**Background**

A technical college's robotics club wants a micromouse: a small wheeled robot that finds its way through a maze by following the wall on its right. Beginners will program it, run it at open days and take it apart to see how it works. The club builds it itself, one a year. It should be cheap, from parts that a hobby shop sells and work that a school workshop can do or order singly.

**Goals**

- Drive at 0.25 m/s or more on the flat and turn on the spot.
- From the middle of a cell, see the walls ahead and on both sides.
- Run for half an hour on a charge. The pack comes out for charging without tools.
- Take new programs over a USB cable without being opened, with the drives dead meanwhile.
- Show spectators that it is switched on.
- Lift out of the maze with one hand from above, clear of wheels and sensors.
- Open up to the drives and sensors within ten minutes with hand tools.
- Leave room to solder in a few extra electronic parts later.

**Constraints**

- Maze: corridors 168 mm wide, walls 50 mm high. The floor may change slope by 4 degrees at a joint, and the robot must not get stuck there.
- At least 15 mm free on each side in mid-corridor, also while turning.
- No taller than 180 mm, to fit the carrying case.
- No more than 450 g.
- Supply: 7.4 V rechargeable lithium pack, for which the club has chargers.
- Survive a hand pressing down on the top with 50 N, a 50 N knock from the side at the widest point, and a finger pushing the top of a sensor with 20 N.
- A blocked wheel must not burn out the electronics.
- Dry indoor use at room temperature.

**Design reasoning**

**What fits in a 168 mm corridor**

With 15 mm free on each side, everything has to turn inside a 138 mm circle. A square body inside that circle has sides of 98 mm, and my two wheels alone span 103 mm, so the body is round. I take 130 mm over the corners of a 24-sided disc, which leaves 19 mm a side.

One deck would be simplest. But the drives reach 39.5 mm ahead of and behind the centre, so even at 138 mm only 29.5 mm is left at each end. The battery is 30 mm wide and the controller board 50 mm, so neither fits there lying flat. I use two decks. The lower one carries drives, skids and sensors; the upper one carries the controller and the battery.

The gap is 50 mm. Above the lower deck come the gearboxes (23 mm), then a small sensor board with its underside at 30 mm, then plugs and the bends of their wires. The 65 mm tyres also pass under the upper disc with 6 mm to spare, so that disc needs no wheel openings. Four M3 rods on a 117 mm circle clamp the decks over nylon sleeves of 20, 20 and 10 mm.

**Two motors between two wheels**

Cheap 48:1 plastic gearmotors turn at 90 rpm. On 65 mm wheels that is 9.42 rad/s × 32.5 mm = 0.31 m/s. Only 51 mm lies between the tyres. A unit with its motor in line with the shaft is 14 + 25.5 = 39.5 mm deep, and two need 79 mm. I choose the L-shaped kind, whose motor lies parallel to the shaft and 28 mm from it. Each motor reaches 16 mm past the centre line, so if both pointed forward they would collide. The left one points forward and the right one back. One drive is then the other turned by 180 degrees, and one bracket design serves both.

At the 450 g limit and a friction of 0.8, a tyre slips at 0.45 × 9.81 / 2 × 0.8 × 0.0325 = 0.057 N m. On a full pack at full duty the motor gives 0.059 N m at its limited current, hardly more, so a robot of that weight that runs into a wall may stall instead of spinning its wheels. At part duty, or on a low pack, a lighter one may stall too.

A wheel can also jam. A full pack gives 8.4 V, the bridge drops about 2.6 V and the motor has 2.6 ohm, which would mean 2.2 A through a bridge rated at 1 A a channel. A 3.3 ohm resistor and a resettable fuse of at least 0.55 ohm in series bring that to 5.8 / 6.45 = 0.90 A; with 2.7 ohm it would be 0.99 A, which leaves nothing for tolerances. On a full pack at full duty 0.90 A is above the 0.8 A at which the fuse is sure to trip. At the pack's nominal 7.4 V it is only 4.8 / 6.45 = 0.74 A, and at the usual 60% duty even a full pack heats the fuse only like 0.90 × √0.6 = 0.70 A. In both cases the fuse may trip late or not at all.

**Crossing a floor joint**

Two wheels need a skid ahead and one behind, 50 mm from the axle. Set level with the tyres, they would lift the wheels off the floor in a hollow. With 4 degrees of change the floor rises 50 × tan 2° = 1.75 mm at each skid. I add 0.35 mm for the tyres' sag and set the tips 2.1 mm up. The robot then rocks by 2.4 degrees each way. At 100 mm this moves a beam by 4 mm, which the walls allow.

The skids are lit 10 mm LEDs. Their domes slide well enough, and the red glow shows that the robot is on. Hot glue alone would not hold their height under knocks, so each sits in a printed bush whose 45 degree cone stops in a funnel in the disc.

**Seeing the walls**

Four infrared pairs do the sensing, two forward and two sideways. From mid-cell the side faces are 68.5 mm from the wall and the front faces 38.5 mm. The lenses lie 27.5 and 35.5 mm above the floor, well under the 50 mm wall tops. The side pairs stand 10 mm ahead of the front pairs' faces, so their beams pass in front. Emitters fire two at a time at (4.7 − 1.3 − 0.9) / 33 = 76 mA each, within their 100 mA.

**The pieces**

At one robot a year any mould is out of the question. Discs, brackets, holders and bushes are printed in PLA, and the two boards are etched and drilled FR4.

The lower disc is 5 mm thick. A 5 mm strip closes each wheel opening on the outside; an open notch would leave corners that hook a wall end. Taken as a straight beam clamped over its 70 mm, the strip sees 50 × 70 / 8 = 440 N mm in a side knock, or 21 MPa. PLA bears about 50, and the strip's curve helps.

Each motor bracket bolts to the gearbox's two cross holes and to the disc, and its top carries the sensor board. Two 30 mm hexagon posts carry that board's rear.

**Wires, handle and service**

The sensors, skids and motors plug into the sensor board from above while the lower deck lies open. Sensor plugs have four ways, skid plugs two and motor plugs three, so each kind fills only its own sockets. One twelve-way plug at the rear edge is the only electrical link between the decks. With it and four nuts off, the upper deck lifts away.

The ribbon and the battery leads need slack anyway, so I tie them into a tall loop and use that as the handle. A printed handle would be stronger but adds a piece over the controller. A tie under the upper disc is too deep for the cable slot, so on that side the pull goes into the disc. The front end hangs on the battery's screw terminal and on push-on jumper plugs, which a jerk could pull off. So a 2 mm cord runs over the loop from one side of the upper disc to the other and takes the pull. It is knotted under the disc, outside the tyres, and a drop of hot glue keeps it on top of the loop. Fingers hook under it on either side of the wires. The battery sits on hook-and-loop tape behind the controller board and balances it. Its half of the plug hangs below the handle's ties, so it unplugs without cutting any.

I build the drives first, bolt and glue them to the lower disc, then add skids, sensors and the sensor board, and plug everything in. Rods and sleeves follow, then the finished upper deck, the twelve-way plug, the plug-in controller and the battery. The lifting cord is knotted last.

**Check against the brief**

- Speed: not shown under load. 0.31 m/s needs 3 V at the motor; a 7.4 V pack leaves 4.8 − 0.33 × 3.85 = 3.5 V at full duty, but only 1.6 V at 60%. The duty for 0.25 m/s, also on a low pack, must be worked out and measured. Rolling takes only a few mN m a wheel.
- Turning on the spot: met by driving the wheels against each other. There are no encoders, so turns are timed and must be calibrated; they will drift as the battery runs down. The program must correct them by the pack's voltage, which the controller board can measure; how well stays open.
- Free width: met, 19 mm a side.
- Height: met, about 165 mm over the lifting cord, of 180 allowed.
- Mass: not shown. With solid prints the parts weigh about 430 g before wires and resistors, too near 450. The estimate of 385 g needs sparsely filled discs with solid strips; the infill must be set and the robot weighed.
- Seeing the walls: to be tested on real ones.
- Running time: 0.91 Ah / (2 × 0.33 + 0.3 A) = 0.95 h on estimated currents; to be tested.
- Supply and pack change: met; the 7.4 V pack unplugs and pulls off its tape by hand.
- USB: met. The socket faces forward on the upper deck, and with the main switch off the drives stay dead.
- Power light: met by the skids and a blue indicator.
- Floor joint: not shown, with nothing to spare beyond the assumed 0.35 mm for sag. To be tested with the printed seats; if the loaded tips stand under 1.75 mm, the bushes must sit deeper in the disc.
- Hand on top: the upper disc sees about 4 MPa. The wheel shafts are the weak spot: 27 N a wheel, 14 mm beyond the start of the shaft's flats, is 380 N mm on about 10 mm³, or 37 MPa. A push right over one wheel doubles it to about 74 MPa, more than I trust the usual nylon with. The drives therefore have steel output shafts of the same section, which bear 74 MPa easily, as even mild steel yields only above 200. They cost more, and their ends are drilled and tapped for an M2 machine screw, as a tapping screw can't cut its thread in steel. The gearbox case round them must be tested.
- Side knock: met on the lower disc's strip, 21 MPa. On the upper disc it bends the rods in their sleeves; to be tested.
- Finger on a sensor: the holder bears it, with about 19 MPa beside the lower bore. Its glued foot is to be tested.
- Blocked wheel: not shown. 0.90 A leaves a tenth of the bridge's 1 A for tolerances, with its thermal shutdown behind it. At full duty each resistor takes 0.90² × 3.3 = 2.7 W until the fuse trips. That is too much for a 2 W part, so both are 5 W ones, with their pads 23 mm apart for the longer body. At part duty, or on a pack that is no longer full, the fuse may trip late or not at all, so a long jam in each of these cases belongs in the test. With one wheel jammed at 7.4 V the bridge loses 0.74 × 2.6 + 0.6 = 2.5 W, over its rated 2, so before release the fuses must trip lower or an added current sensor must let the program cut a stalled drive.
- Lifting: at most 4.4 N, which the cord takes. It draws tight when the top of the loop has risen about 3 mm, and the wires in front have about 6 mm to give. Its knots, and a jerk on the loop, are to be tested.
- Opening: four nuts and one plug bare the sensors, and eight more plugs and four screws free the sensor board over the drives. The ten minutes are to be tested.
- Extra parts: met by about 300 spare holes of the controller board, most of them clear of its modules.
- Dry indoor use: met at room temperature, as PLA softens only near 60 °C; the jam test must show that the resistors don't heat it so far.
- Cost: not costed. Everything bought is a common hobby part but for the drives; whether a shop sells the L-shaped drive with a steel shaft must still be checked.

To the club: before you order anything, please find a shop that sells the L-shaped drive with a steel shaft. Don't build with the nylon one, which a hand over one wheel could break.

design.py (build123d, millimetres) builds the pieces and their assembly, and ends with product, the parts list, where each made piece names the folder of its shop programs. Its other words: bodies: what moves as one, the first standing still; joins: how the copies of a body hold; joints: a tree, each at 0 in the pose drawn; rolls: how it runs on the floor; cables: drawn only; order: each copy with the way it comes from, and how far; show: about six seconds of the product at work; spins: how it spins; along: threaded on before the wire is fixed; yearly: how many are made in a year; spec: the ratings, loads, sizes and flows of such a product; drives: what moves each axis. Part 1 of 2:

FILE: design.py
"""Two-deck wall-following micromouse. It drives toward -y; its left wheel is on +x."""
import math
from itertools import accumulate

from build123d import *


# Frame
DISC_D = 130  # over the corners
DISC_FLATS = 24
DISC_T = 5
DISC_EDGE = 0.4
RIM_W = 5  # the strip that runs round each wheel
OPENING_X = 23  # inner side of a wheel opening
OPENING_L = 70
ROD_CIRCLE = 117
ROD_L = 70
SLEEVE_D = 7
SLEEVES = (20, 20, 10)  # one column, from below
SEAT_DEPTH, HOLDER_SEAT = 1.6, 3  # pockets that locate the brackets and the holders
SEAT_PLAY = 0.2  # a side
SLOT_Y = 11  # cable slot in the upper disc
SLOT_L, SLOT_W = 24, 6  # the harness is fed up through it by its single ends
CORD_D, CORD_X, CORD_Y = 2, 58, 2.5  # lifting cord; its holes in the upper disc lie outside the tyres, so that the knots clear them
M3, M3_HOLE = 3, 3.4
NUT_AF, NUT_H, WASHER_T = 5.5, 2.4, 0.5  # ISO 4032 and ISO 7089
LOCK_NUT_H = 4  # ISO 10511
NUT_TRAP_AF, NUT_TRAP_H, NUT_SLOT_H = 5.8, 3.4, 2.7

# Wheels
WHEEL_D, WHEEL_W = 65, 26
TRACK = 77
LIP_D, LIP_T = 55, 1.2
BARREL_D, BARREL_T = 51, 1.3
CUP_D, CUP_DEPTH = 19, 6
SPOKES, SPOKE_W, SPOKE_T, SPOKE_SUNK = 5, 3.5, 4, 1.5
BOSS_D, BOSS_OUT, BOSS_FLOOR = 9, 1, 2
SHOULDER_D = 62
TYRE_WALL = 2.5
TREAD_DROPS, TREAD_ROW, TREAD_DEPTH = 20, 5.5, 0.9
TREAD_NOTCHES = 30

# Gearmotors: each is an L, with its motor parallel to the shaft; the left unit points forward and the right one back
GEARBOX_X = 9.5  # inner face
GEARBOX_T, GEARBOX_H = 14, 23
MOTOR_OFFSET = 28  # from the output shaft to the motor's axis
LUG_L = 4
COLLAR_L, COLLAR_FLATS = 10, 18
CAN_D, CAN_FLATS, CAN_L, CAP_L = 20.2, 15.2, 10, 4  # size 130 motor
TAG_Y, TAG_Z = 3.5, 12.5  # solder tags on the end cap
SHAFT_D, SHAFT_FLATS, SHAFT_OUT = 5.4, 3.7, 9
SHAFT_THREAD_D, SHAFT_THREAD_L = 2, 6  # M2, tapped in the steel shaft's end for the wheel's screw
BOLT_Y, BOLT_PITCH = -12.5, 17.5  # cross holes of the gearbox
BRACKET_T, BRACKET_WEB = 8.5, 3
BRACKET_Y = (-17.5, 12)
UPRIGHT_W, FOOT_H = 10, 7
BOARD_BOLT_X, NUT_ROOF = -5, 2.4  # the sensor board's screw in the upright, and the plastic over its nut
FOOT_BOLTS = (-0.5, 7.5)

# Sensors and skids
HOLDER_W, HOLDER_T, HOLDER_H = 9.5, 4.5, 20
LENS_HEIGHTS = (6.5, 14.5)
LENS_BORE = 5.2
FRONT_SENSOR = (30.5, -45.5)  # middle of the face
SIDE_SENSOR = (15.5, -55.5)
LED_D, LED_L, LED_FLANGE = 5, 8.6, (5.8, 1)  # T-1 3/4 diode
LENS_SUNK = 0.3  # both lenses end inside their bores, so that the receiver can't see the emitter
HOLDER_COLLAR_D, HOLDER_COLLAR_L = 7.2, LENS_SUNK + LED_L - LED_FLANGE[1] - HOLDER_T  # the diodes' flanges seat here
LEG, LEG_BACK, LEG_RUN = 0.5, 1.4, 3
SKID_Y = 50
SKID_D, SKID_L, SKID_FLANGE, SKID_LEGS = 10, 13.5, (11, 2), 11.5  # 10 mm diode
FLOOR_KINK, TYRE_SAG = 4, 0.35  # the change of slope that maze rules allow at a joint, and an allowance for the loaded tyres
SKID_LIFT = round(SKID_Y * math.tan(math.radians(FLOOR_KINK / 2)) + TYRE_SAG, 1)  # above the tyres' plane: in such a hollow the wheels still carry the robot
BUSH_D, BUSH_BORE, BUSH_POCKET = 15, 5, 3
BUSH_SEAT, BUSH_CONE = 2.6, 1.2  # the bush's cone stops in the disc's 45 degree funnel, which sets the skid's height and takes its knocks
FUNNEL = (BUSH_D / 2 + SEAT_PLAY, 5.3, DISC_T - BUSH_SEAT)  # radii and height of the way for a skid's legs
BLOB_H, GLUE_COAT, GLUE_FOOT = 4.5, 2.2, 4.5  # hot glue: over a skid; on a holder's back, and at its foot

# Boards
PITCH = 2.54
BOARD_T = 1.6
BOARD_HOLE = 3.2
GRID_HOLE, LEAD_HOLE, BALLAST_HOLE, TERMINAL_HOLE, SWITCH_HOLE = 1.0, 0.8, 1.2, 1.3, 1.6
MAIN_SIZE, MAIN_GRID, MAIN_Y = (70, 50), (24, 18), -27
MAIN_SCREWS = (65, 45)
POST_H = SLEEVES[2]
SENSOR_SIZE, SENSOR_GRID, SENSOR_Y = (44, 66), (17, 25), 16  # it stands over the motors, between the wheels
SPACER_AT, SPACER_H, SPACER_THREAD = (17.5, 44.5), 30, 10  # hexagon posts under its rear edge
PIN, PIN_TAIL = 0.64, 3  # 2.54 header pin
SOCKET_H, BAR_H, PIN_OUT = 8.5, 2.5, 6
MODULE_SIZE, MODULE_SHIFT = (18, 33), -1.3
REGULATOR_SIZE = (11, 23, 1.2)
DIP_SOCKET_H, CHIP_Z, CHIP_H = 4.5, 5.1, 3.4
SINK_W, SINK_H, SINK_BASE, SINK_FINS, FIN_T = 9, 5, 1.4, 5, 0.8
BUZZER_D, BUZZER_H = 12, 9.5
BUTTON_W, BUTTON_BODY, BUTTON_D, BUTTON_H, BUTTON_TRAVEL = 6, 3.5, 3.5, 8, 0.25
INDICATOR_Z = 1.3
TERMINAL_FRONT, TERMINAL_BACK, TERMINAL_H, TERMINAL_WIRE_Z = 4, 3.6, 10, 3.5
JUMPER_H, JUMPER_SOCKET = 14, 4
SWITCH_SIZE, SWITCH_PITCH, SWITCH_TRAVEL = (12.7, 6.9, 8), 4.7, 4
CONTACT_W, CONTACT_GRIP = 1.5, 0.03  # a socket's contact, and by how much its mouth is narrower than what it grips
PH_PITCH, PH_DEEP, PH_HIGH, PH_PINS, PH_OUT, PH_AXIS = 2, 7.6, 4.8, 6.25, 2, 2.5  # JST PH, side entry
PH_TALL, PH_WIDE = 6, 4.5  # JST PH, top entry

# Battery and harness
PACK_SIZE, PACK_Y = (68, 30, 11.5), 32.5
PACK_CAP, PACK_WRAP = 10, 0.3  # the shrunk end caps, and how far they stand proud
PAD_SIZE = (50, 20, 1.5)
WIRE_D, LINK_D, POWER_D, SHRINK_D = 1.3, 1.4, 2.7, 2.2
BOW = 5.5  # radius of a lead's bend out of its plug
TIE_W, TIE_T, TIE_HEAD = 2.5, 0.9, (4.5, 3.6, 4.5)
PLUG_SIZE = (8, 4.5, 4.5)  # each half of the battery plug

# Heights above the floor
AXLE_Z = WHEEL_D / 2
LOWER_TOP = AXLE_Z - GEARBOX_H / 2
LOWER_Z = LOWER_TOP - DISC_T
UPPER_Z = LOWER_TOP + sum(SLEEVES)
UPPER_TOP = UPPER_Z + DISC_T
MAIN_Z = UPPER_TOP + POST_H
MAIN_TOP = MAIN_Z + BOARD_T
SENSOR_Z = LOWER_TOP + SPACER_H
SENSOR_TOP = SENSOR_Z + BOARD_T
UPRIGHT_TOP = SENSOR_Z - AXLE_Z  # the brackets carry the sensor board, from the axle
FOOT_Z = -GEARBOX_H / 2 - SEAT_DEPTH  # the bracket's sole, from the axle
SKID_Z = SKID_LIFT + SKID_L  # the back of a skid's flange
BUSH_TOP = LOWER_Z + BUSH_SEAT + SEAT_PLAY + BUSH_CONE
MOTOR_END = -COLLAR_L - CAN_L - CAP_L

UP = (Align.CENTER, Align.CENTER, Align.MIN)
DOWN = (Align.CENTER, Align.CENTER, Align.MAX)
FLIP = Rot(0, 180, 0)
SIDES = [Rot(0, 0, 0), Rot(0, 0, 180)]  # left and right drive, front and rear skid
RODS = [(ROD_CIRCLE / 2 * math.cos(a), ROD_CIRCLE / 2 * math.sin(a)) for a in map(math.radians, (45, 135, 225, 315))]
MAIN_HOLES = [(s * MAIN_SCREWS[0] / 2, t * MAIN_SCREWS[1] / 2) for s in (-1, 1) for t in (-1, 1)]
POSTS = [(x, MAIN_Y + y) for x, y in MAIN_HOLES]
SPACERS = [(s * SPACER_AT[0], SPACER_AT[1]) for s in (1, -1)]
SENSOR_BOLTS = [(s * (GEARBOX_X + BOARD_BOLT_X), s * BOLT_Y) for s in (1, -1)] + SPACERS
SENSOR_SCREWS = [(x, y - SENSOR_Y) for x, y in SENSOR_BOLTS]
HOLDERS = [Pos(FRONT_SENSOR[0], FRONT_SENSOR[1]), Pos(-FRONT_SENSOR[0], FRONT_SENSOR[1]),  # front left, front right
           Pos(SIDE_SENSOR[0], SIDE_SENSOR[1]) * Rot(0, 0, 90), Pos(-SIDE_SENSOR[0], SIDE_SENSOR[1]) * Rot(0, 0, -90)]  # left, right
LEG_LEANS = [(22, 0), (-55, -75), (-55, -60), (45, 25)]  # how far each holder's two pairs of legs lean from upright


def on_grid(grid, column, row):
    return (column - (grid[0] - 1) / 2) * PITCH, (row - (grid[1] - 1) / 2) * PITCH


def main_pads(*cells):
    return [on_grid(MAIN_GRID, *cell) for cell in cells]


def sensor_pads(*cells):
    return [on_grid(SENSOR_GRID, *cell) for cell in cells]


def in_row(count, pitch):
    return [(k - (count - 1) / 2) * pitch for k in range(count)]


def middle(points):
    return Vector(*(sum(p[i] for p in points) / len(points) for i in (0, 1)))


# What stands on each board: reference, drill, and the pads in the order of their numbers
MAIN_PARTS = {
    "A1": (GRID_HOLE, main_pads(*[(12, j) for j in range(2, 14)], *[(6, j) for j in range(13, 1, -1)])),  # controller
    "U1": (GRID_HOLE, main_pads(*[(19, j) for j in range(3, 11)], *[(16, j) for j in range(10, 2, -1)])),  # bridge
    "U2": (GRID_HOLE, main_pads((8.5, 3), (9.5, 3), (9.5, 11), (8.5, 11))),  # regulator, midway between the socket strips
    "J1": (TERMINAL_HOLE, main_pads((4, 17), (2, 17))),  # battery
    "J2": (TERMINAL_HOLE, main_pads((8, 17), (6, 17))),  # left motor
    "J3": (TERMINAL_HOLE, main_pads((12, 17), (10, 17))),  # right motor
    "J4": (GRID_HOLE, main_pads(*[(i, 13) for i in range(16, 24)])),  # ribbon
    "J5": (GRID_HOLE, main_pads((20, 8), (20, 5), (15, 8), (15, 5))),  # wire links, at the bridge
    "J6": (GRID_HOLE, main_pads((6, 15), (8, 15), (10, 15), (12, 15))),  # wire links, at the terminals
    "BZ1": (GRID_HOLE, main_pads((3, 6), (0, 6))),
    "SW1": (GRID_HOLE, main_pads((1, 3), (4, 3), (1, 1), (4, 1))),
    "SW2": (SWITCH_HOLE, [(on_grid(MAIN_GRID, 19, 16)[0] + x, on_grid(MAIN_GRID, 19, 16)[1]) for x in in_row(3, SWITCH_PITCH)]),  # main switch
    "D1": (GRID_HOLE, main_pads((23, 2), (23, 3))),
    "R1": (LEAD_HOLE, main_pads((23, 9), (23, 6))),
    "R2": (LEAD_HOLE, main_pads((0, 10), (3, 10))),  # battery voltage divider
    "R3": (LEAD_HOLE, main_pads((3, 12), (0, 12))),
    "F1": (LEAD_HOLE, main_pads((1, 14), (5, 14))),
    "C1": (LEAD_HOLE, main_pads((14, 15.1), (14, 15.9))),
}
MAIN_BLANK = main_pads(*[(i, j) for i in (17, 18) for j in (3, 4, 9, 10)], *[(i, j) for i in (8, 9, 10) for j in (4, 5)], *[(i, 16) for i in range(2, 14)],
                       (2, 15), (3, 15), (5, 15), (5, 17), (13, 15), (17, 17))  # undrilled under chip parts and supply tracks
HARNESS_WAYS = 12  # the ribbon and the four motor wires, in one plug at the sensor board's rear edge
TOP_SOCKETS = {  # kind, ways, x, y and turn of the sockets that are plugged from above
    "J2": ("Sensor", 4, 16, -4, 0), "J3": ("Sensor", 4, -16, -4, 0), "J4": ("Sensor", 4, 7, 4, 0), "J5": ("Sensor", 4, -7, 4, 0),  # front left, front right, left, right
    "J6": ("Skid", 2, -3.5, -12.5, 0), "J7": ("Skid", 2, -16.5, 35, 90),  # front, rear
    "J8": ("Motor", 3, -15, -12.5, 0), "J9": ("Motor", 3, 16.5, 35, 90),  # left, right; the middle way is empty, so that no skid's plug fits
}
SENSOR_PARTS = {
    "J1": (LEAD_HOLE, [(-k, SENSOR_SIZE[1] / 2 - PH_PINS) for k in in_row(HARNESS_WAYS, PH_PITCH)]),
    **{ref: (LEAD_HOLE, [(x, y - SENSOR_Y + k) if turn else (x + k, y - SENSOR_Y) for k in in_row(ways, PH_PITCH)]) for ref, (_, ways, x, y, turn) in TOP_SOCKETS.items()},
    "U1": (LEAD_HOLE, sensor_pads(*[(i, 16) for i in range(11, 3, -1)], *[(i, 13) for i in range(4, 12)])),
    **{f"R{k + 1}": (LEAD_HOLE, sensor_pads((8 + 4 * s, j), (8 + s, j))) for k, (j, s) in enumerate([(3, 1), (3, -1), (5, 1), (5, -1)])},  # emitters
    **{f"R{k + 5}": (LEAD_HOLE, sensor_pads((i, 21), (i, 18))) for k, i in enumerate((6, 8, 10, 12))},
    "R9": (LEAD_HOLE, sensor_pads((9, 10), (12, 10))),  # skids
    "R10": (LEAD_HOLE, sensor_pads((4, 21), (4, 18))),
    **{f"R{k + 11}": (BALLAST_HOLE, sensor_pads((i, 15), (i, 6))) for k, i in enumerate((1, 15))},  # the motors' series resistors, 5 W, up to 18 x 7.5
    **{f"F{k + 1}": (LEAD_HOLE, sensor_pads((i, 16), (j, 16))) for k, (i, j) in enumerate([(2, 0), (16, 14)])},  # and their resettable fuses
    "C1": (LEAD_HOLE, sensor_pads((14, 1), (15, 1))),
}


def spare_holes(grid, parts, screws, blank):
    """The holes of the grid that no lead or screw takes."""
    taken = [p for _, pads in parts.values() for p in pads] + list(blank)
    cells = [on_grid(grid, i, j) for i in range(grid[0]) for j in range(grid[1])]
    return [c for c in cells if all(math.dist(c, p) > 0.9 * PITCH for p in taken) and all(math.dist(c, p) > 1.5 * PITCH for p in screws)]


MAIN_SPARE = spare_holes(MAIN_GRID, MAIN_PARTS, MAIN_HOLES, MAIN_BLANK)


def pins_of(ref):
    """A main board part's pins, about its own middle."""
    pads = MAIN_PARTS[ref][1]
    return [Vector(*p) - middle(pads) for p in pads]


# Printed pieces


def disc_blank():
    with BuildPart() as blank:
        with BuildSketch():
            RegularPolygon(DISC_D / 2, DISC_FLATS)
        extrude(amount=DISC_T)
        chamfer(blank.faces().sort_by(Axis.Z)[0].edges(), DISC_EDGE)  # takes up the first layer's spread
        with Locations(*RODS):
            Hole(M3_HOLE / 2)
    return blank.part


def make_lower_disc():
    blank = disc_blank()
    with BuildPart() as disc:
        add(blank)
        with BuildSketch() as openings:  # for the wheels
            RegularPolygon(DISC_D / 2 - RIM_W, DISC_FLATS)
            Rectangle(DISC_D, OPENING_L, mode=Mode.INTERSECT)
            Rectangle(2 * OPENING_X, DISC_D, mode=Mode.SUBTRACT)
            fillet([v for v in openings.vertices() if abs(abs(v.X) - OPENING_X) < 0.1], 2)
        extrude(amount=DISC_T, mode=Mode.SUBTRACT)
        with BuildSketch(Plane.XY.offset(DISC_T)):  # the brackets' seats
            with Locations(*[side * Pos(GEARBOX_X - BRACKET_T / 2, sum(BRACKET_Y) / 2) for side in SIDES]):
                Rectangle(BRACKET_T + 2 * SEAT_PLAY, BRACKET_Y[1] - BRACKET_Y[0] + 2 * SEAT_PLAY)
        extrude(amount=-SEAT_DEPTH, mode=Mode.SUBTRACT)
        with BuildSketch(Plane.XY.offset(DISC_T)):  # the holders' seats
            with Locations(*[place * Pos(0, HOLDER_T / 2) for place in HOLDERS]):
                Rectangle(HOLDER_W + 2 * SEAT_PLAY, HOLDER_T + 2 * SEAT_PLAY)
        extrude(amount=-HOLDER_SEAT, mode=Mode.SUBTRACT)
        with Locations(*[side * Pos(GEARBOX_X - BRACKET_T / 2, y) for side in SIDES for y in FOOT_BOLTS], *SPACERS):
            Hole(M3_HOLE / 2)
        with Locations((0, -SKID_Y), (0, SKID_Y)):  # a skid's bush seats in a funnel, whose neck is filled with glue
            Cylinder(FUNNEL[0], BUSH_SEAT, align=UP, mode=Mode.SUBTRACT)
            with Locations((0, 0, BUSH_SEAT)):
                Cone(*FUNNEL, align=UP, mode=Mode.SUBTRACT)
    return disc.part


def make_upper_disc():
    blank = disc_blank()
    with BuildPart() as disc:
        add(blank)
        with Locations(*POSTS, (-CORD_X, CORD_Y), (CORD_X, CORD_Y)):
            Hole(M3_HOLE / 2)
        with BuildSketch():
            with Locations((0, SLOT_Y)):
                SlotOverall(SLOT_L, SLOT_W)
        extrude(amount=DISC_T, mode=Mode.SUBTRACT)
        chamfer([e for e in disc.edges().filter_by(Plane.XY) if abs(e.center().X) < SLOT_L / 2 + 1 and abs(e.center().Y - SLOT_Y) < SLOT_W], DISC_EDGE)
    return disc.part


def make_motor_bracket():
    front, rear = BRACKET_Y
    foot_top = FOOT_Z + FOOT_H
    with BuildPart() as bracket:
        with BuildSketch(Plane.YZ) as side:
            Polygon((front, FOOT_Z), (rear, FOOT_Z), (rear, foot_top), (front + UPRIGHT_W, foot_top), (front + UPRIGHT_W, UPRIGHT_TOP), (front, UPRIGHT_TOP), align=None)
            fillet([v for v in side.vertices() if v.Y > FOOT_Z + 1], 2)
            chamfer([v for v in side.vertices() if v.Y < FOOT_Z + 1], DISC_EDGE)
            with Locations(*[(BOLT_Y, z) for z in in_row(2, BOLT_PITCH)]):
                Circle(M3_HOLE / 2, mode=Mode.SUBTRACT)
        extrude(amount=-BRACKET_T)
        with BuildSketch(Plane.YZ.offset(-BRACKET_WEB)):  # traps for the cross bolts' nuts
            with Locations(*[(BOLT_Y, z) for z in in_row(2, BOLT_PITCH)]):
                RegularPolygon(NUT_TRAP_AF / 2, 6, major_radius=False)
        extrude(amount=-BRACKET_T, mode=Mode.SUBTRACT)
        with BuildSketch(Plane.XY.offset(foot_top)):  # traps for the foot's nuts
            with Locations(*[(-BRACKET_T / 2, y) for y in FOOT_BOLTS]):
                RegularPolygon(NUT_TRAP_AF / 2, 6, major_radius=False, rotation=30)
        extrude(amount=-NUT_TRAP_H, mode=Mode.SUBTRACT)
        with Locations(*[(-BRACKET_T / 2, y, foot_top) for y in FOOT_BOLTS]):
            Hole(M3_HOLE / 2, FOOT_H)
        with BuildSketch(Plane.XY.offset(UPRIGHT_TOP - NUT_ROOF)):  # slot for the sensor board's nut
            with Locations((BOARD_BOLT_X + NUT_TRAP_AF / math.sqrt(3), BOLT_Y)):  # the nut's corner stops on its end
                Rectangle(BRACKET_T, NUT_TRAP_AF, align=(Align.MAX, Align.CENTER))
        extrude(amount=-NUT_SLOT_H, mode=Mode.SUBTRACT)
        with Locations((BOARD_BOLT_X, BOLT_Y, UPRIGHT_TOP)):
            Hole(M3_HOLE / 2, UPRIGHT_TOP - BOLT_PITCH / 2)
    return bracket.part


def make_sensor_holder():
    with BuildPart() as holder:
        with Locations((0, HOLDER_T / 2, -HOLDER_SEAT)):
            Box(HOLDER_W, HOLDER_T, HOLDER_H + HOLDER_SEAT, align=UP)
        chamfer(holder.faces().sort_by(Axis.Y)[0].edges(), 0.3)
        with BuildSketch(Plane.XZ.offset(-HOLDER_T)):
            with Locations(*[(0, z) for z in LENS_HEIGHTS]):
                Circle(HOLDER_COLLAR_D / 2)
        extrude(amount=-HOLDER_COLLAR_L)
        with Locations(*[Plane.XZ * Pos(0, z) for z in LENS_HEIGHTS]):  # for T-1 3/4 diodes
            CounterSinkHole(LENS_BORE / 2, LENS_BORE / 2 + LENS_SUNK, counter_sink_angle=90)
    return holder.part


def make_skid_bush():  # the diode's flange bears on z = 0
    with BuildPart() as bush:
        with Locations((0, 0, BUSH_POCKET)):
            Cylinder(BUSH_D / 2, BUSH_POCKET + BUSH_TOP - SKID_Z, align=DOWN)
            chamfer(bush.edges().sort_by(Axis.Z)[0], BUSH_CONE)
            CounterBoreHole(BUSH_BORE / 2, SKID_FLANGE[0] / 2 + SEAT_PLAY, BUSH_POCKET)
    return bush.part


# Boards


def perforated_board(size, parts, spare, screws):
    holes = [(BOARD_HOLE, p) for p in screws] + [(GRID_HOLE, p) for p in spare] + [(drill, p) for drill, pads in parts.values() for p in pads]
    with BuildSketch() as outline:
        RectangleRounded(*size, 1)
    drilled = Face(outline.wire(), [Wire.make_circle(drill / 2, Plane((x, y, 0))) for drill, (x, y) in holes])
    with BuildPart() as board:
        extrude(drilled, amount=BOARD_T, clean=False)
    return board.part


def make_main_board():
    return perforated_board(MAIN_SIZE, MAIN_PARTS, MAIN_SPARE, MAIN_HOLES)


def make_sensor_board():
    return perforated_board(SENSOR_SIZE, SENSOR_PARTS, [], SENSOR_SCREWS)


# Gearmotor, bought: the output shaft is the x axis and the gearbox's inner face lies at x = 0


def motor_section(diameter, flats):
    with BuildSketch() as section:
        with Locations((-MOTOR_OFFSET, 0)):
            Circle(diameter / 2)
            Rectangle(flats, diameter, mode=Mode.INTERSECT)
    return section.sketch


def make_gearbox():
    half = GEARBOX_H / 2
    collar = Plane.YZ * motor_section(GEARBOX_H - 1, COLLAR_FLATS)
    with BuildPart() as box:
        with BuildSketch(Plane.YZ) as side:
            with Locations(((half - MOTOR_OFFSET) / 2, 0)):
                Rectangle(MOTOR_OFFSET + half, GEARBOX_H)
            fillet(side.vertices().group_by(Axis.X)[-1], 5)
            with Locations((-MOTOR_OFFSET, 0)):
                Circle(half)
        extrude(amount=GEARBOX_T)
        chamfer(box.edges().filter_by(Plane.YZ), 0.4)
        extrude(collar, amount=-COLLAR_L)
        with BuildSketch(Plane.YZ.offset(GEARBOX_T / 2)):  # lug
            with Locations((half, 0)):
                SlotOverall(2 * LUG_L, 5)
            with Locations((half + LUG_L - 2.2, 0)):
                Circle(1, mode=Mode.SUBTRACT)
        extrude(amount=1.3, both=True)
        with BuildSketch(Plane.YZ.offset(GEARBOX_T)):  # bearing ring
            Circle(4.5)
        extrude(amount=0.5)
        with BuildSketch(Plane.YZ.offset(1)):  # the shaft runs in both halves of the case
            Circle(SHAFT_D / 2 + 0.05)
        extrude(amount=GEARBOX_T, mode=Mode.SUBTRACT)
        with BuildSketch(Plane.YZ):
            with Locations(*[(BOLT_Y, z) for z in in_row(2, BOLT_PITCH)]):
                Circle(M3 / 2 + 0.1)
        extrude(amount=GEARBOX_T, mode=Mode.SUBTRACT)
        extrude(Plane.YZ * motor_section(CAN_D, CAN_FLATS), amount=-COLLAR_L, mode=Mode.SUBTRACT)
    return box.part


def make_motor_can():
    section = Plane.YZ * motor_section(CAN_D, CAN_FLATS)
    with BuildPart() as can:
        extrude(section, amount=-COLLAR_L - CAN_L)
    return can.part


def make_motor_cap():
    section = Plane.YZ.offset(MOTOR_END) * motor_section(CAN_D, CAN_FLATS)
    with BuildPart() as cap:
        extrude(section, amount=CAP_L)
        chamfer(cap.faces().sort_by(Axis.X)[0].edges(), 0.5)
        with Locations(Plane.YZ.offset(MOTOR_END) * Pos(-MOTOR_OFFSET, 0)):  # rear bush
            Cylinder(4.5, 1.5, align=DOWN)
        with Locations(*[(MOTOR_END + CAP_L / 2, -MOTOR_OFFSET + y, 0) for y in (-TAG_Y, TAG_Y)]):  # solder tags
            Box(0.4, 2, TAG_Z, align=UP)
    return cap.part


def make_output_shaft():
    with BuildPart() as shaft:
        with BuildSketch(Plane.YZ.offset(1.1)):
            Circle(SHAFT_D / 2)
        extrude(amount=GEARBOX_T + SHAFT_OUT - 1.1)
        chamfer(shaft.faces().sort_by(Axis.X)[-1].edges(), 0.3)
        with BuildSketch(Plane.YZ.offset(GEARBOX_T + BOSS_OUT)):  # two flats
            with GridLocations(SHAFT_FLATS + 2, 1, 2, 1):
                Rectangle(2, SHAFT_D)
        extrude(amount=SHAFT_OUT, mode=Mode.SUBTRACT)
        with Locations(Plane.YZ.offset(GEARBOX_T + SHAFT_OUT)):  # thread for the wheel's screw
            Hole(SHAFT_THREAD_D / 2, SHAFT_THREAD_L)
    return shaft.part


def make_motor_capacitor():  # its origin lies on the tags' face, between them
    with BuildPart() as capacitor:
        with Locations(Plane.YZ.offset(-1) * Pos(0, 2.5)):
            Cylinder(2, 2)
        with Locations((-LEG / 2, 0, 0.9)):
            Box(LEG, 2 * TAG_Y, LEG)
    return capacitor.part


# Wheel, bought: its axis is z, with the tyre's inner side at z = 0


def make_wheel_hub():
    lip, barrel, face = LIP_D / 2, BARREL_D / 2, WHEEL_W - SPOKE_SUNK
    with BuildPart() as hub:
        with BuildSketch(Plane.XZ):  # rim, flared at both ends
            Polygon((lip - 1, 0), (lip, 0), (lip, LIP_T), (barrel, LIP_T + 1), (barrel, WHEEL_W - LIP_T - 1), (lip, WHEEL_W - LIP_T), (lip, WHEEL_W), (lip - 1, WHEEL_W),
                    (barrel - BARREL_T, WHEEL_W - 2.2), (barrel - BARREL_T, 2.2), align=None)
        revolve(axis=Axis.Z)
        with BuildSketch(Plane.XY.offset(face)) as web:
            with BuildSketch(mode=Mode.PRIVATE) as windows:
                Circle(barrel - BARREL_T - 0.3)
                Circle(CUP_D / 2 + 1.5, mode=Mode.SUBTRACT)
                with PolarLocations(barrel / 2, SPOKES):
                    Rectangle(barrel, SPOKE_W, mode=Mode.SUBTRACT)
                fillet(windows.vertices(), 4)
            Circle(barrel)
            add(windows.sketch, mode=Mode.SUBTRACT)
        extrude(amount=-SPOKE_T)
        with Locations((0, 0, face)):
            Cylinder(CUP_D / 2 + 1.5, CUP_DEPTH + 1.5, align=DOWN)
            Cylinder(BOSS_D / 2, face + BOSS_OUT, align=DOWN)
            Cylinder(CUP_D / 2, CUP_DEPTH, align=DOWN, mode=Mode.SUBTRACT)
            CounterBoreHole(1.2, 2.6, face - (SHAFT_OUT - 2 * BOSS_OUT + BOSS_FLOOR))
        with BuildSketch(Plane.XY.offset(-BOSS_OUT)):  # takes the shaft's two flats
            Circle(SHAFT_D / 2 + 0.02)
            Rectangle(SHAFT_FLATS + 0.04, SHAFT_D + 1, mode=Mode.INTERSECT)
        extrude(amount=SHAFT_OUT - BOSS_OUT, mode=Mode.SUBTRACT)
    return hub.part


def teardrop(radius, length):
    with BuildSketch() as drop:
        with BuildLine():
            turn = math.acos(radius / length)
            x, y = radius * math.sin(turn), -radius * math.cos(turn)
            ThreePointArc((x, y), (0, radius), (-x, y))
            Polyline((-x, y), (0, -length), (x, y))
        make_face()
    return drop.sketch


def make_tyre():
    lip, barrel, crown, shoulder = LIP_D / 2, BARREL_D / 2, WHEEL_D / 2, SHOULDER_D / 2
    groove = extrude(Plane((crown - TREAD_DEPTH - 0.3, 0, WHEEL_W / 2), (0, 0, 1), (1, 0, 0)) * (teardrop(2.8, 6.6) - teardrop(1.8, 4.6)), amount=2, dir=(1, 0, 0))
    with BuildPart() as tyre:
        with BuildSketch(Plane.XZ) as section:
            with BuildLine():
                Polyline((shoulder, 0.2), (lip, 0.2), (lip, LIP_T), (barrel, LIP_T + 1), (barrel, LIP_T + 1 + TYRE_WALL), (shoulder - TYRE_WALL + 0.5, LIP_T + 1 + TYRE_WALL))
                Polyline((shoulder, WHEEL_W - 0.2), (lip, WHEEL_W - 0.2), (lip, WHEEL_W - LIP_T), (barrel, WHEEL_W - LIP_T - 1), (barrel, WHEEL_W - LIP_T - 1 - TYRE_WALL),
                         (shoulder - TYRE_WALL + 0.5, WHEEL_W - LIP_T - 1 - TYRE_WALL))
                ThreePointArc((shoulder, 0.2), (crown, WHEEL_W / 2), (shoulder, WHEEL_W - 0.2))
                ThreePointArc((shoulder - TYRE_WALL + 0.5, LIP_T + 1 + TYRE_WALL), (crown - TYRE_WALL, WHEEL_W / 2), (shoulder - TYRE_WALL + 0.5, WHEEL_W - LIP_T - 1 - TYRE_WALL))
            make_face()
            fillet([v for v in section.vertices() if abs(v.X - shoulder) < 0.01], 2.5)
        revolve(axis=Axis.Z)
        with PolarLocations(0, TREAD_DROPS):
            with Locations((0, 0, -TREAD_ROW), (0, 0, TREAD_ROW)):
                add(groove, mode=Mode.SUBTRACT)
        with PolarLocations(shoulder, TREAD_NOTCHES, start_angle=180 / TREAD_NOTCHES):
            with Locations((0, 0, 1.6), (0, 0, WHEEL_W - 1.6)):
                Box(2, 1.6, 3.2, mode=Mode.SUBTRACT)
    return tyre.part


# Diodes, bought: the beam runs along +z from the flange at z = 0


def diode_body(diameter, length, flange):
    with BuildPart() as body:
        Cylinder(flange[0] / 2, flange[1], align=UP)
        Cylinder(diameter / 2, length - diameter / 2, align=UP)
        with Locations((0, 0, length - diameter / 2)):
            Sphere(diameter / 2)
    return body.part


def make_diode(diameter, length, flange, legs, run=0):
    body = diode_body(diameter, length, flange)
    with BuildPart() as diode:
        add(body)
        with GridLocations(PITCH, 1, 2, 1):
            Box(LEG, LEG, legs + LEG / 2, align=DOWN)
            if run:  # the legs are bent over behind the flange
                with Locations((0, run / 2, -legs)):
                    Box(LEG, run, LEG)
    return diode.part


# Hot glue, as it has set


def make_gearbox_glue():
    half = GEARBOX_H / 2
    with BuildPart() as bead:
        with BuildSketch(Plane.YZ.offset(0.5)):
            Polygon((-MOTOR_OFFSET - half - 0.5, -half), (-MOTOR_OFFSET - 3, -half), (-MOTOR_OFFSET - 3, -half / 2), (-MOTOR_OFFSET - half + 1, -half / 2), align=None)
            with Locations((-MOTOR_OFFSET, 0)):
                Circle(half, mode=Mode.SUBTRACT)
        extrude(amount=GEARBOX_T - 1)
    return bead.part


def make_holder_glue():  # runs from the foot up the holder's back, round both collars
    back, top = HOLDER_T + GLUE_COAT, HOLDER_H - 0.4
    with BuildPart() as bead:
        with BuildSketch(Plane.YZ):
            with BuildLine():
                Polyline((HOLDER_T, top), (HOLDER_T, 0), (HOLDER_T + GLUE_FOOT, 0))
                TangentArc((back, GLUE_FOOT), (HOLDER_T + GLUE_FOOT, 0), tangent=(0, -1))
                Line((back, GLUE_FOOT), (back, top - 1.4))
                TangentArc((back, top - 1.4), (back - 1.4, top), tangent=(0, 1))
                Line((back - 1.4, top), (HOLDER_T, top))
            make_face()
        extrude(amount=HOLDER_W / 2, both=True)
        fillet([e for e in bead.edges().filter_by(Plane.YZ) if e.center().Y > HOLDER_T + 0.1 and e.center().Z > 0.1], 1)
        with Locations(*[Plane.XZ * Pos(0, z) for z in LENS_HEIGHTS]):
            Hole(HOLDER_COLLAR_D / 2, HOLDER_T + GLUE_FOOT)
    return bead.part


def make_skid_glue():
    with BuildPart() as blob:
        with BuildSketch(Plane.XZ):
            with BuildLine():
                Polyline((0, BLOB_H), (0, 0), (6, 0))
                ThreePointArc((6, 0), (3.8, BLOB_H - 1.2), (0, BLOB_H))
            make_face()
        revolve(axis=Axis.Z)
        Cone(BUSH_D / 2 - BUSH_CONE, FUNNEL[1], LOWER_TOP - BUSH_TOP, align=DOWN)  # down to the bush
        Cylinder(BUSH_BORE / 2, LOWER_TOP - SKID_Z, align=DOWN)  # and through it to the diode
        with GridLocations(PITCH, 1, 2, 1):
            Box(LEG, LEG, 2 * SKID_LEGS, mode=Mode.SUBTRACT)
    return blob.part


# Parts on the main board, bought: the board's top is z = 0


def square_pins(places, low, high, side=PIN):
    with BuildPart() as pins:
        with Locations(*[Vector(p) + Vector(0, 0, low) for p in places]):
            Box(side, side, high - low, align=UP)
    return pins.part


def make_socket_contact():
    with BuildPart() as contact:
        Box(CONTACT_W, CONTACT_W, SOCKET_H - 1, align=UP)
        Box(PIN, PIN, PIN_TAIL, align=DOWN)
        with Locations((0, 0, SOCKET_H)):
            Box(PIN - CONTACT_GRIP, PIN - CONTACT_GRIP, PIN_OUT + 0.5, align=DOWN, mode=Mode.SUBTRACT)
    return contact.part


def make_socket_strip():
    places = [(0, y) for y in in_row(12, PITCH)]
    cells, mouths = square_pins(places, 0, SOCKET_H - 1, CONTACT_W), square_pins(places, 0, SOCKET_H, 1)
    with BuildPart() as strip:
        Box(PITCH, 12 * PITCH, SOCKET_H, align=UP)
        add(cells, mode=Mode.SUBTRACT)
        add(mouths, mode=Mode.SUBTRACT)
    return strip.part


MODULE_TOP = SOCKET_H + BAR_H + BOARD_T


def make_controller_pins():
    pins = square_pins(pins_of("A1"), SOCKET_H - PIN_OUT, MODULE_TOP + 1.3)
    with BuildPart() as soldered:
        add(pins)
        with Locations(*[p + Vector(0, 0, MODULE_TOP) for p in pins_of("A1")]):
            Cone(1, 0.5, 0.9, align=UP)
    return soldered.part


def make_controller_headers():
    pins = square_pins(pins_of("A1"), 0, MODULE_TOP)
    with BuildPart() as bars:
        with Locations(*[(x, 0, SOCKET_H) for x in in_row(2, 6 * PITCH)]):
            Box(PITCH, 12 * PITCH, BAR_H, align=UP)
        add(pins, mode=Mode.SUBTRACT)
    return bars.part


def make_controller_board():
    pins = square_pins(pins_of("A1"), 0, MODULE_TOP)
    with BuildPart() as board:
        with Locations((0, MODULE_SHIFT, MODULE_TOP)):
            Box(*MODULE_SIZE, BOARD_T, align=DOWN)
        add(pins, mode=Mode.SUBTRACT)
    return board.part


def make_controller_metal():
    mouth = MODULE_SHIFT - MODULE_SIZE[1] / 2 - 0.7
    with BuildPart() as metal:
        with BuildSketch(Plane.XZ.offset(-mouth)):  # micro USB B socket, 6.9 x 1.85 inside
            with Locations((0, MODULE_TOP + 1.25)):
                RectangleRounded(7.5, 2.5, 0.8)
                RectangleRounded(6.9, 1.85, 0.5, mode=Mode.SUBTRACT)
        extrude(amount=-5.5)
        with Locations((0, 11.5, MODULE_TOP)):  # 16 MHz crystal
            Box(5, 3.2, 1, align=UP)
        with Locations(*[(x, y, MODULE_TOP) for x in (-4.6, 4.6) for y in (-11.5, 7, 9.5, 13)]):  # chip parts
            Box(1.6, 0.8, 0.6, align=UP)
    return metal.part


def make_controller_chips():
    with BuildPart() as chips:
        with Locations((0, 2.5, MODULE_TOP)):
            Box(7, 7, 1, rotation=(0, 0, 45), align=UP)
        with Locations((0, -6, MODULE_TOP)):
            Box(1.6, 2.9, 1.2, align=UP)
        with Locations((0, MODULE_SHIFT - MODULE_SIZE[1] / 2 + 4.8, MODULE_TOP + 1.25)):  # the socket's back and tongue
            Box(6.9, 1, 2.5, align=(Align.CENTER, Align.MIN, Align.CENTER))
            Box(5, 4.5, 0.6, align=(Align.CENTER, Align.MAX, Align.CENTER))
    return chips.part


def make_controller_capacitors():
    with BuildPart() as capacitors:
        with Locations(*[(x, -6.5, MODULE_TOP) for x in (-4, 4)]):
            Box(2.2, 3.4, 1.8, align=UP)
    return capacitors.part


def make_regulator_board():
    pins = square_pins(pins_of("U2"), 0, SOCKET_H)
    with BuildPart() as board:
        with Locations((0, 0, BAR_H)):
            Box(*REGULATOR_SIZE, align=UP)
        add(pins, mode=Mode.SUBTRACT)
    return board.part


def make_regulator_parts():
    pins = square_pins(pins_of("U2"), 0, SOCKET_H)
    with BuildPart() as parts:
        with GridLocations(1, 8 * PITCH, 1, 2):
            Box(2 * PITCH, PITCH, BAR_H, align=UP)
        with Locations((0, 0, BAR_H + REGULATOR_SIZE[2])):  # SOT-223 regulator and its two capacitors
            Box(6.5, 3.5, 1.7, align=UP)
            with GridLocations(1, 12, 1, 2):
                Box(3.2, 1.6, 1.2, align=UP)
        add(pins, mode=Mode.SUBTRACT)
    return parts.part


def make_regulator_pins():
    return square_pins(pins_of("U2"), -PIN_TAIL, BAR_H + REGULATOR_SIZE[2] + 1.8)


def make_chip_socket():  # DIP 16
    tails, mouths = square_pins(pins_of("U1"), -PIN_TAIL, 0, LEG), square_pins(pins_of("U1"), 1, DIP_SOCKET_H, LEG - CONTACT_GRIP)
    with BuildPart() as socket:
        Box(4 * PITCH, 8 * PITCH, DIP_SOCKET_H, align=UP)
        Box(4, 6 * PITCH, DIP_SOCKET_H, align=UP, mode=Mode.SUBTRACT)
        with Locations((0, -4 * PITCH)):  # notch at pin 1
            Cylinder(1.3, DIP_SOCKET_H, align=UP, mode=Mode.SUBTRACT)
        add(tails)
        add(mouths, mode=Mode.SUBTRACT)
    return socket.part


def make_bridge_chip():
    with BuildPart() as chip:
        with Locations((0, 0, CHIP_Z)):
            Box(6.4, 19.3, CHIP_H, align=UP)
        chamfer(chip.edges().filter_by(Plane.XY), 0.25)
    return chip.part


def make_bridge_legs():
    tips = square_pins(pins_of("U1"), 1.5, DIP_SOCKET_H, LEG)
    with BuildPart() as legs:
        add(tips)
        with Locations(*[p + Vector(0, 0, DIP_SOCKET_H) for p in pins_of("U1")]):
            Box(LEG, 1.4, CHIP_Z + CHIP_H / 2 - DIP_SOCKET_H, align=UP)
        with Locations(*[(math.copysign(3.5, p.X), p.Y, CHIP_Z + CHIP_H / 2) for p in pins_of("U1")]):
            Box(0.6, 1.4, 0.3, align=DOWN)
    return legs.part


def make_heat_sink():
    with BuildPart() as sink:
        with BuildSketch(Plane.XZ):
            Rectangle(SINK_W, SINK_BASE, align=(Align.CENTER, Align.MIN))
            with GridLocations((SINK_W - FIN_T) / (SINK_FINS - 1), 1, SINK_FINS, 1):
                Rectangle(FIN_T, SINK_H, align=(Align.CENTER, Align.MIN))
        extrude(amount=SINK_W / 2, both=True)
    return sink.part


def make_buzzer():
    pins = square_pins(pins_of("BZ1"), -PIN_TAIL, 0, LEG)
    with BuildPart() as buzzer:
        Cylinder(BUZZER_D / 2, BUZZER_H, align=UP)
        fillet(buzzer.edges().sort_by(Axis.Z)[-1], 0.4)
        with Locations((0, 0, BUZZER_H)):
            Hole(1.1, 2)
        add(pins)
    return buzzer.part


def make_button_body():  # its legs are spread to the grid
    pins = square_pins(pins_of("SW1"), -PIN_TAIL, 1.3, LEG)
    with BuildPart() as body:
        Box(BUTTON_W, BUTTON_W, BUTTON_BODY, align=UP)
        with Locations((0, 0, BUTTON_BODY)):
            with GridLocations(4.6, 4.6, 2, 2):
                Cylinder(0.4, 0.3, align=UP)
            Hole(BUTTON_D / 2 + 0.1, 1.3)
        with Locations((0, 0, 1.3)):
            with GridLocations(1, 2 * PITCH, 1, 2):
                Box(3 * PITCH, LEG, 0.3, align=DOWN)
        add(pins)
    return body.part


def make_button_plunger():
    with BuildPart() as plunger:
        with Locations((0, 0, BUTTON_H)):
            Cylinder(BUTTON_D / 2, BUTTON_H - BUTTON_BODY + 0.8, align=DOWN)
        chamfer(plunger.edges().sort_by(Axis.Z)[-1], 0.2)
    return plunger.part


def make_switch_body():
    with BuildPart() as body:
        Box(*SWITCH_SIZE, align=UP)
        with Locations((0, 0, SWITCH_SIZE[2])):
            Box(4.2 + SWITCH_TRAVEL, 3.2, 1, align=DOWN, mode=Mode.SUBTRACT)
        with Locations(*pins_of("SW2")):
            Box(1.2, 0.4, PIN_TAIL, align=DOWN)
    return body.part


def make_switch_lever():
    with BuildPart() as lever:
        with Locations((-SWITCH_TRAVEL / 2, 0, SWITCH_SIZE[2] - 0.95)):
            Box(4, 3, 4.95, align=UP)
    return lever.part


def make_terminal_housing():  # the wires enter from +y
    with BuildPart() as housing:
        with BuildSketch(Plane.YZ):
            Polygon((-TERMINAL_BACK, 0), (TERMINAL_FRONT, 0), (TERMINAL_FRONT, 6.4), (TERMINAL_FRONT - 1.4, TERMINAL_H), (1 - TERMINAL_BACK, TERMINAL_H), (-TERMINAL_BACK, 6.4), align=None)
        extrude(amount=2 * PITCH, both=True)
        with GridLocations(2 * PITCH, 1, 2, 1):
            with Locations((0, -2.4, 1.2)):
                Box(3.8, TERMINAL_FRONT + 2.4, 5.2, align=(Align.CENTER, Align.MIN, Align.MIN), mode=Mode.SUBTRACT)
            with Locations((0, 0, TERMINAL_H)):
                CounterBoreHole(0.5, 1.9, 4)
    return housing.part


def make_terminal_clamps():
    with BuildPart() as clamps:
        with GridLocations(2 * PITCH, 1, 2, 1):
            with Locations((0, 0, 1.2)):
                Box(3.8, 4.8, 5.2, align=UP)
                Cylinder(0.5, 1.2 + PIN_TAIL + 0.8, align=DOWN)
            with Locations((0, 1, TERMINAL_WIRE_Z)):  # the wire's way in
                Box(3, 4.8, 3, mode=Mode.SUBTRACT)
            with Locations((0, 0, 6.4)):  # screw heads
                Cylinder(1.8, 1.8, align=UP)
            with Locations((0, 0, 8.2)):
                Box(4, 0.6, 1.6, mode=Mode.SUBTRACT)
    return clamps.part


def make_header_bar():
    pins = square_pins(pins_of("J4"), 0, BAR_H)
    with BuildPart() as bar:
        Box(8 * PITCH, PITCH, BAR_H, align=UP)
        with GridLocations(PITCH, PITCH, 7, 2):  # where the strip snaps
            Box(0.6, 0.6, BAR_H, rotation=(0, 0, 45), align=UP, mode=Mode.SUBTRACT)
        add(pins, mode=Mode.SUBTRACT)
    return bar.part


def make_header_pins():
    return square_pins(pins_of("J4"), -PIN_TAIL, BAR_H + PIN_OUT)


def make_solder_pin():  # takes a wire link under the board
    with BuildPart() as pin:
        Cylinder(0.8, 0.2, align=UP)
        Cylinder(GRID_HOLE / 2 - 0.02, BOARD_T + 1, align=DOWN)
    return pin.part


def make_jumper_housing():
    with BuildPart() as housing:
        Box(PITCH - 0.04, PITCH - 0.04, JUMPER_H, align=UP)
        chamfer(housing.edges().filter_by(Axis.Z), 0.15)
        Box(PIN - CONTACT_GRIP, PIN - CONTACT_GRIP, PIN_OUT + 0.5, align=UP, mode=Mode.SUBTRACT)
        with Locations((0, 0, JUMPER_H)):
            Box(1.7, 1.7, JUMPER_SOCKET, align=DOWN, mode=Mode.SUBTRACT)
        with Locations((0, -PITCH / 2, JUMPER_H - 2.5)):  # window over the contact's latch
            Box(1, 0.5, 2, mode=Mode.SUBTRACT)
    return housing.part


# JST PH connectors, bought: the mouth lies at y = 0 and faces -y


def make_ph_socket(ways, top_entry):
    row = in_row(ways, PH_PITCH)
    deep, high = (PH_TALL, PH_WIDE) if top_entry else (PH_DEEP, PH_HIGH)
    with BuildPart() as socket:
        with Locations((0, 0, PH_HIGH)):
            Box(ways * PH_PITCH + 1.9, deep, high, align=(Align.CENTER, Align.MIN, Align.MAX))
        with Locations((0, 0, PH_AXIS)):
            Box(ways * PH_PITCH + 0.8 - CONTACT_GRIP, 4.8, 3.4 - CONTACT_GRIP, align=(Align.CENTER, Align.MIN, Align.CENTER), mode=Mode.SUBTRACT)
        with Locations((0, 0, PH_HIGH)):  # keyway
            Box(ways * PH_PITCH - 2, 4.8, 1, align=(Align.CENTER, Align.MIN, Align.MAX), mode=Mode.SUBTRACT)
        with Locations(*[Pos(x, PH_TALL, PH_AXIS) * Rot(90, 0, 0) if top_entry else Pos(x, PH_PINS) for x in row]):
            Box(LEG, LEG, PIN_TAIL, align=DOWN)
    return socket.part


def make_ph_plug(ways):
    with BuildPart() as plug:
        with Locations((0, -PH_OUT, PH_AXIS)):
            Box(ways * PH_PITCH + 0.8, PH_OUT + 4.8, 3.4, align=(Align.CENTER, Align.MIN, Align.CENTER))
            Box(ways * PH_PITCH + 1.8, 1, 4.4, align=(Align.CENTER, Align.MIN, Align.CENTER))  # grip
            with GridLocations(PH_PITCH, 1, ways, 1):
                Box(1.5, 1.5, 1.5, align=(Align.CENTER, Align.MIN, Align.CENTER), mode=Mode.SUBTRACT)
        with Locations((0, 0, PH_HIGH)):  # key
            Box(ways * PH_PITCH - 2.2, 4.8, 1, align=(Align.CENTER, Align.MIN, Align.MAX))
    return plug.part


# Battery and harness, bought


def make_battery():  # its protection circuit and the leads' solder joints lie under the wrap
    length, width, high = PACK_SIZE
    with BuildPart(mode=Mode.PRIVATE) as cap:
        Box(PACK_CAP, width, high, align=UP)
        fillet(cap.edges().filter_by(Axis.X) + cap.faces().sort_by(Axis.X)[-1].edges(), 1.5)
    with BuildPart() as pack:
        Box(length - PACK_CAP, width - 2 * PACK_WRAP, high - PACK_WRAP, align=UP)
        fillet(pack.edges().filter_by(Axis.X), 1.5)
        with PolarLocations((length - PACK_CAP) / 2, 2):
            add(cap.part)
    return pack.part


def make_battery_pad():
    with BuildPart() as pad:
        Box(*PAD_SIZE, align=UP)
    return pad.part


def make_battery_plug(male):
    with BuildPart() as plug:
        Box(*PLUG_SIZE, align=UP if male else DOWN)
        fillet(plug.edges().filter_by(Axis.Z), 1)
        with Locations((-1.5, 0), Pos(1.5, 0) * Rot(0, 0, 90)):  # two blades, crossed so that it goes in one way only
            Box(2, 0.6 if male else 0.6 - CONTACT_GRIP, 3.5, align=DOWN, mode=Mode.ADD if male else Mode.SUBTRACT)
    return plug.part


def make_balance_plug():
    with BuildPart() as plug:
        Box(8.2, 4.1, 7.5, align=UP)
        Box(9.8, 5.7, 0.8, align=UP)  # grip
        with GridLocations(5, 4, 2, 1):
            with Locations((0, -2, 1.5)):  # keys
                Box(0.8, 1.4, 6, align=UP)
        with Locations((0, 0, 7.5)):
            with GridLocations(2.5, 1, 3, 1):
                Box(1, 1, 5, align=DOWN, mode=Mode.SUBTRACT)
    return plug.part


def make_tie(length, width):
    """Drawn tight round a bundle of that section, which runs along z; the tail is cut off."""
    with BuildPart() as tie:
        with BuildSketch():
            RectangleRounded(length + 2 * TIE_T, width + 2 * TIE_T, 0.45 * width + TIE_T)
            RectangleRounded(length, width, 0.45 * width, mode=Mode.SUBTRACT)
        extrude(amount=TIE_W / 2, both=True)
        with Locations((0, width / 2 + 0.2)):
            Box(*TIE_HEAD, align=(Align.CENTER, Align.MIN, Align.CENTER))
        with Locations((0, width / 2 + TIE_HEAD[1] / 2 + 0.4)):  # the ratchet's mouth
            Box(TIE_HEAD[0], 1.2, TIE_W + 0.4, mode=Mode.SUBTRACT)
    return tie.part


# Standard parts


def make_screw(length, diameter=M3, head=(5.6, 2.4)):  # ISO 7045 pan head with a cross recess
    with BuildPart() as screw:
        Cylinder(head[0] / 2, head[1], align=UP)
        fillet(screw.edges().sort_by(Axis.Z)[-1], 0.6 * head[1])
        Cylinder(diameter / 2, length, align=DOWN)
        chamfer(screw.edges().sort_by(Axis.Z)[0], 0.35)
        with Locations(Pos(0, 0, head[1]), Pos(0, 0, head[1]) * Rot(0, 0, 90)):
            Box(diameter, 0.22 * diameter, 0.55 * head[1], align=DOWN, mode=Mode.SUBTRACT)
    return screw.part


def make_nut():
    with BuildPart() as nut:
        with BuildSketch(Plane.XZ):
            Polygon((M3 / 2, 0), (NUT_AF / 2, 0), (NUT_AF / 2 + 0.6, 0.35), (NUT_AF / 2 + 0.6, NUT_H - 0.35), (NUT_AF / 2, NUT_H), (M3 / 2, NUT_H), align=None)
        revolve(axis=Axis.Z)
        with BuildSketch():
            RegularPolygon(NUT_AF / 2, 6, major_radius=False)
        extrude(amount=NUT_H, mode=Mode.INTERSECT)
    return nut.part


def make_lock_nut():
    nut = make_nut()
    with BuildPart() as lock_nut:
        add(nut)
        Cylinder(2.6, LOCK_NUT_H, align=UP)  # collar round the nylon ring
        chamfer(lock_nut.faces().sort_by(Axis.Z)[-1].edges(), 0.4)
        Hole(M3 / 2)
    return lock_nut.part


def make_tube(outside, bore, length):
    with BuildPart() as tube:
        Cylinder(outside / 2, length, align=UP)
        if length > 1:
            chamfer(tube.edges().filter_by(GeomType.CIRCLE), 0.2)
        Hole(bore / 2)
    return tube.part


def make_spacer():  # an M3 thread at each end
    with BuildPart() as spacer:
        with BuildSketch():
            RegularPolygon(NUT_AF / 2, 6, major_radius=False)
        extrude(amount=SPACER_H)
        with Locations(FLIP, Pos(0, 0, SPACER_H)):
            Hole(M3 / 2, SPACER_THREAD)
    return spacer.part


def make_rod():
    with BuildPart() as rod:
        Cylinder(M3 / 2, ROD_L, align=DOWN)
        chamfer(rod.edges().filter_by(GeomType.CIRCLE), 0.35)
    return rod.part


# Where the pieces sit
DRIVES = [side * Pos(GEARBOX_X, 0, AXLE_Z) for side in SIDES]
ALONG_X = Plane.YZ.location
WHEELS = [side * Pos((TRACK - WHEEL_W) / 2, 0, AXLE_Z) * ALONG_X for side in SIDES]
SENSORS = [Pos(0, 0, LOWER_TOP) * place for place in HOLDERS]
LENSES = [[place * Pos(0, HOLDER_T + HOLDER_COLLAR_L + LED_FLANGE[1], z) * Rot(90, 0, 0) * Rot(0, 0, lean) for z, lean in zip(LENS_HEIGHTS, leans)] for place, leans in zip(SENSORS, LEG_LEANS)]
SKIDS = [side * Pos(0, -SKID_Y, SKID_Z) * FLIP for side in SIDES]
ON_MAIN = {ref: Pos(middle(pads) + Vector(0, MAIN_Y, MAIN_TOP)) for ref, (_, pads) in MAIN_PARTS.items()}

ON_SENSOR = {"J1": Pos(0, SENSOR_Y + SENSOR_SIZE[1] / 2, SENSOR_TOP) * Rot(0, 0, 180),
             **{ref: Pos(x, y, SENSOR_TOP + PH_TALL) * Rot(0, 0, turn) * Rot(-90, 0, 0) * Pos(0, 0, -PH_AXIS) for ref, (_, _, x, y, turn) in TOP_SOCKETS.items()}}
STRIPS = [ON_MAIN["A1"] * Pos(x, 0) for x in in_row(2, 6 * PITCH)]
PACK_Z = UPPER_TOP + PAD_SIZE[2]
BATTERY_PLUG = Vector(7, 13, 123.5)
BALANCE_PLUG = Vector(-9, 21, 106)


def spot(place, x, y, z):
    return (place * Pos(x, y, z)).position


def facing(place, x, y, z):
    return (spot(place, x, y, z) - place.position).normalized()


def main_pad(ref, k, z):
    x, y = MAIN_PARTS[ref][1][k]
    return Vector(x, MAIN_Y + y, MAIN_TOP + z)


def plug_way(ref, k, side, turn=90):
    """Wire k's last points: it comes from that side, bends through the turn and ends in its plug on the sensor board."""
    x = in_row(TOP_SOCKETS[ref][1] if ref in TOP_SOCKETS else HARNESS_WAYS, PH_PITCH)[k]
    mouth, out = spot(ON_SENSOR[ref], x, -PH_OUT, PH_AXIS), facing(ON_SENSOR[ref], 0, -1, 0)
    return [mouth + (side * (1 - math.cos(a)) + out * math.sin(a)) * BOW for a in map(math.radians, range(turn, -1, -45))] + [mouth - out * 1.5]


def harness_way(k):
    """A wire of the harness runs back under the upper disc and turns down into its plug; the bow leaves slack to unplug it."""
    bow = plug_way("J1", k, Z, 180)
    return [bow[0] - Y * 16, *bow]


def tie_place(at, along, head):
    along = Vector(along).normalized()
    return Plane(at, Vector(head).cross(along), along).location


def cable(diameter, finish, points, start, end, length=None):
    """A smooth run through the points; with a length, only its beginning (a shrink sleeve)."""
    points = [Vector(p) for p in points]
    along = [0, *accumulate((b - a).length for a, b in zip(points, points[1:]))]
    run = Edge.make_spline(points, [Vector(start).normalized(), Vector(end).normalized()], parameters=along, scale=False)
    part = min((length or run.length) / run.length, 1)
    count = math.ceil(part * run.length / 5)
    steps = [part * k / count for k in range(count + 1)]
    return {"d": diameter, "finish": finish, "through": [["chassis", [round(v, 2) for v in run @ t], [round(v, 3) for v in run % t]] for t in steps]}


X, Y, Z = Vector(1, 0, 0), Vector(0, 1, 0), Vector(0, 0, 1)
RED, BLACK, PINK, YELLOW = "#d8281e plastic", "black plastic", "#e0465a plastic", "#e6c419 plastic"
RIBBON_COLOURS = ["#f0641e plastic", "#f0d264 plastic", "#10b4a0 plastic", "#1e78e6 plastic", "#8a5a9b plastic", "#8c8c90 plastic", "white plastic", BLACK]

# The handle: the ribbon's middle, the step from wire to wire, and how far every second wire lies aside where it is bunched
RIBBON_WAY = [((19, -15, 111), (1.7, 0, 0), 0), ((16, -13, 118), (0.8, 0, 0.3), 0.6), ((10, -12, 123.5), (0.9, 0, 0.8), 0.3), ((5.5, -11, 130), (1.3, 0, 0.3), 0),
              ((4.5, -9, 137), (1.2, 0.4, 0), 0), ((5.5, -5.5, 146), (0.9, 0.2, 0), 0.5), ((7.5, -4.3, 155), (1.25, 0, 0), 0.2), ((8.5, 2.5, 160.5), (1.3, 0, 0), 0),
              ((5.5, 9.8, 154.5), (1.3, 0, 0), 0), ((3.5, 9, 139), (1.3, 0, 0), 0), ((4.5, 9.5, 117), (1.3, 0, 0), 0), ((4.5, 10, 100), (1.3, 0, 0), 0),
              ((2, 11, 78), (1.3, 0, 0), 0), ((2, 11, 68), (1.3, 0, 0), 0), ((2.2, 12.6, 63.8), (1.35, 0, 0), 0), ((2.6, 17.5, 62), (1.5, 0, 0), 0)]


def ribbon():
    for k, (colour, place) in enumerate(zip(RIBBON_COLOURS, in_row(8, 1))):
        top = BAR_H + JUMPER_H
        way = [Vector(at) + Vector(step) * place + Y * aside * (-1) ** k for at, step, aside in RIBBON_WAY]
        yield cable(WIRE_D, colour, [main_pad("J4", k, top - JUMPER_SOCKET), main_pad("J4", k, top), *way, *harness_way(len(RIBBON_COLOURS) - 1 - k)], Z, -Y)
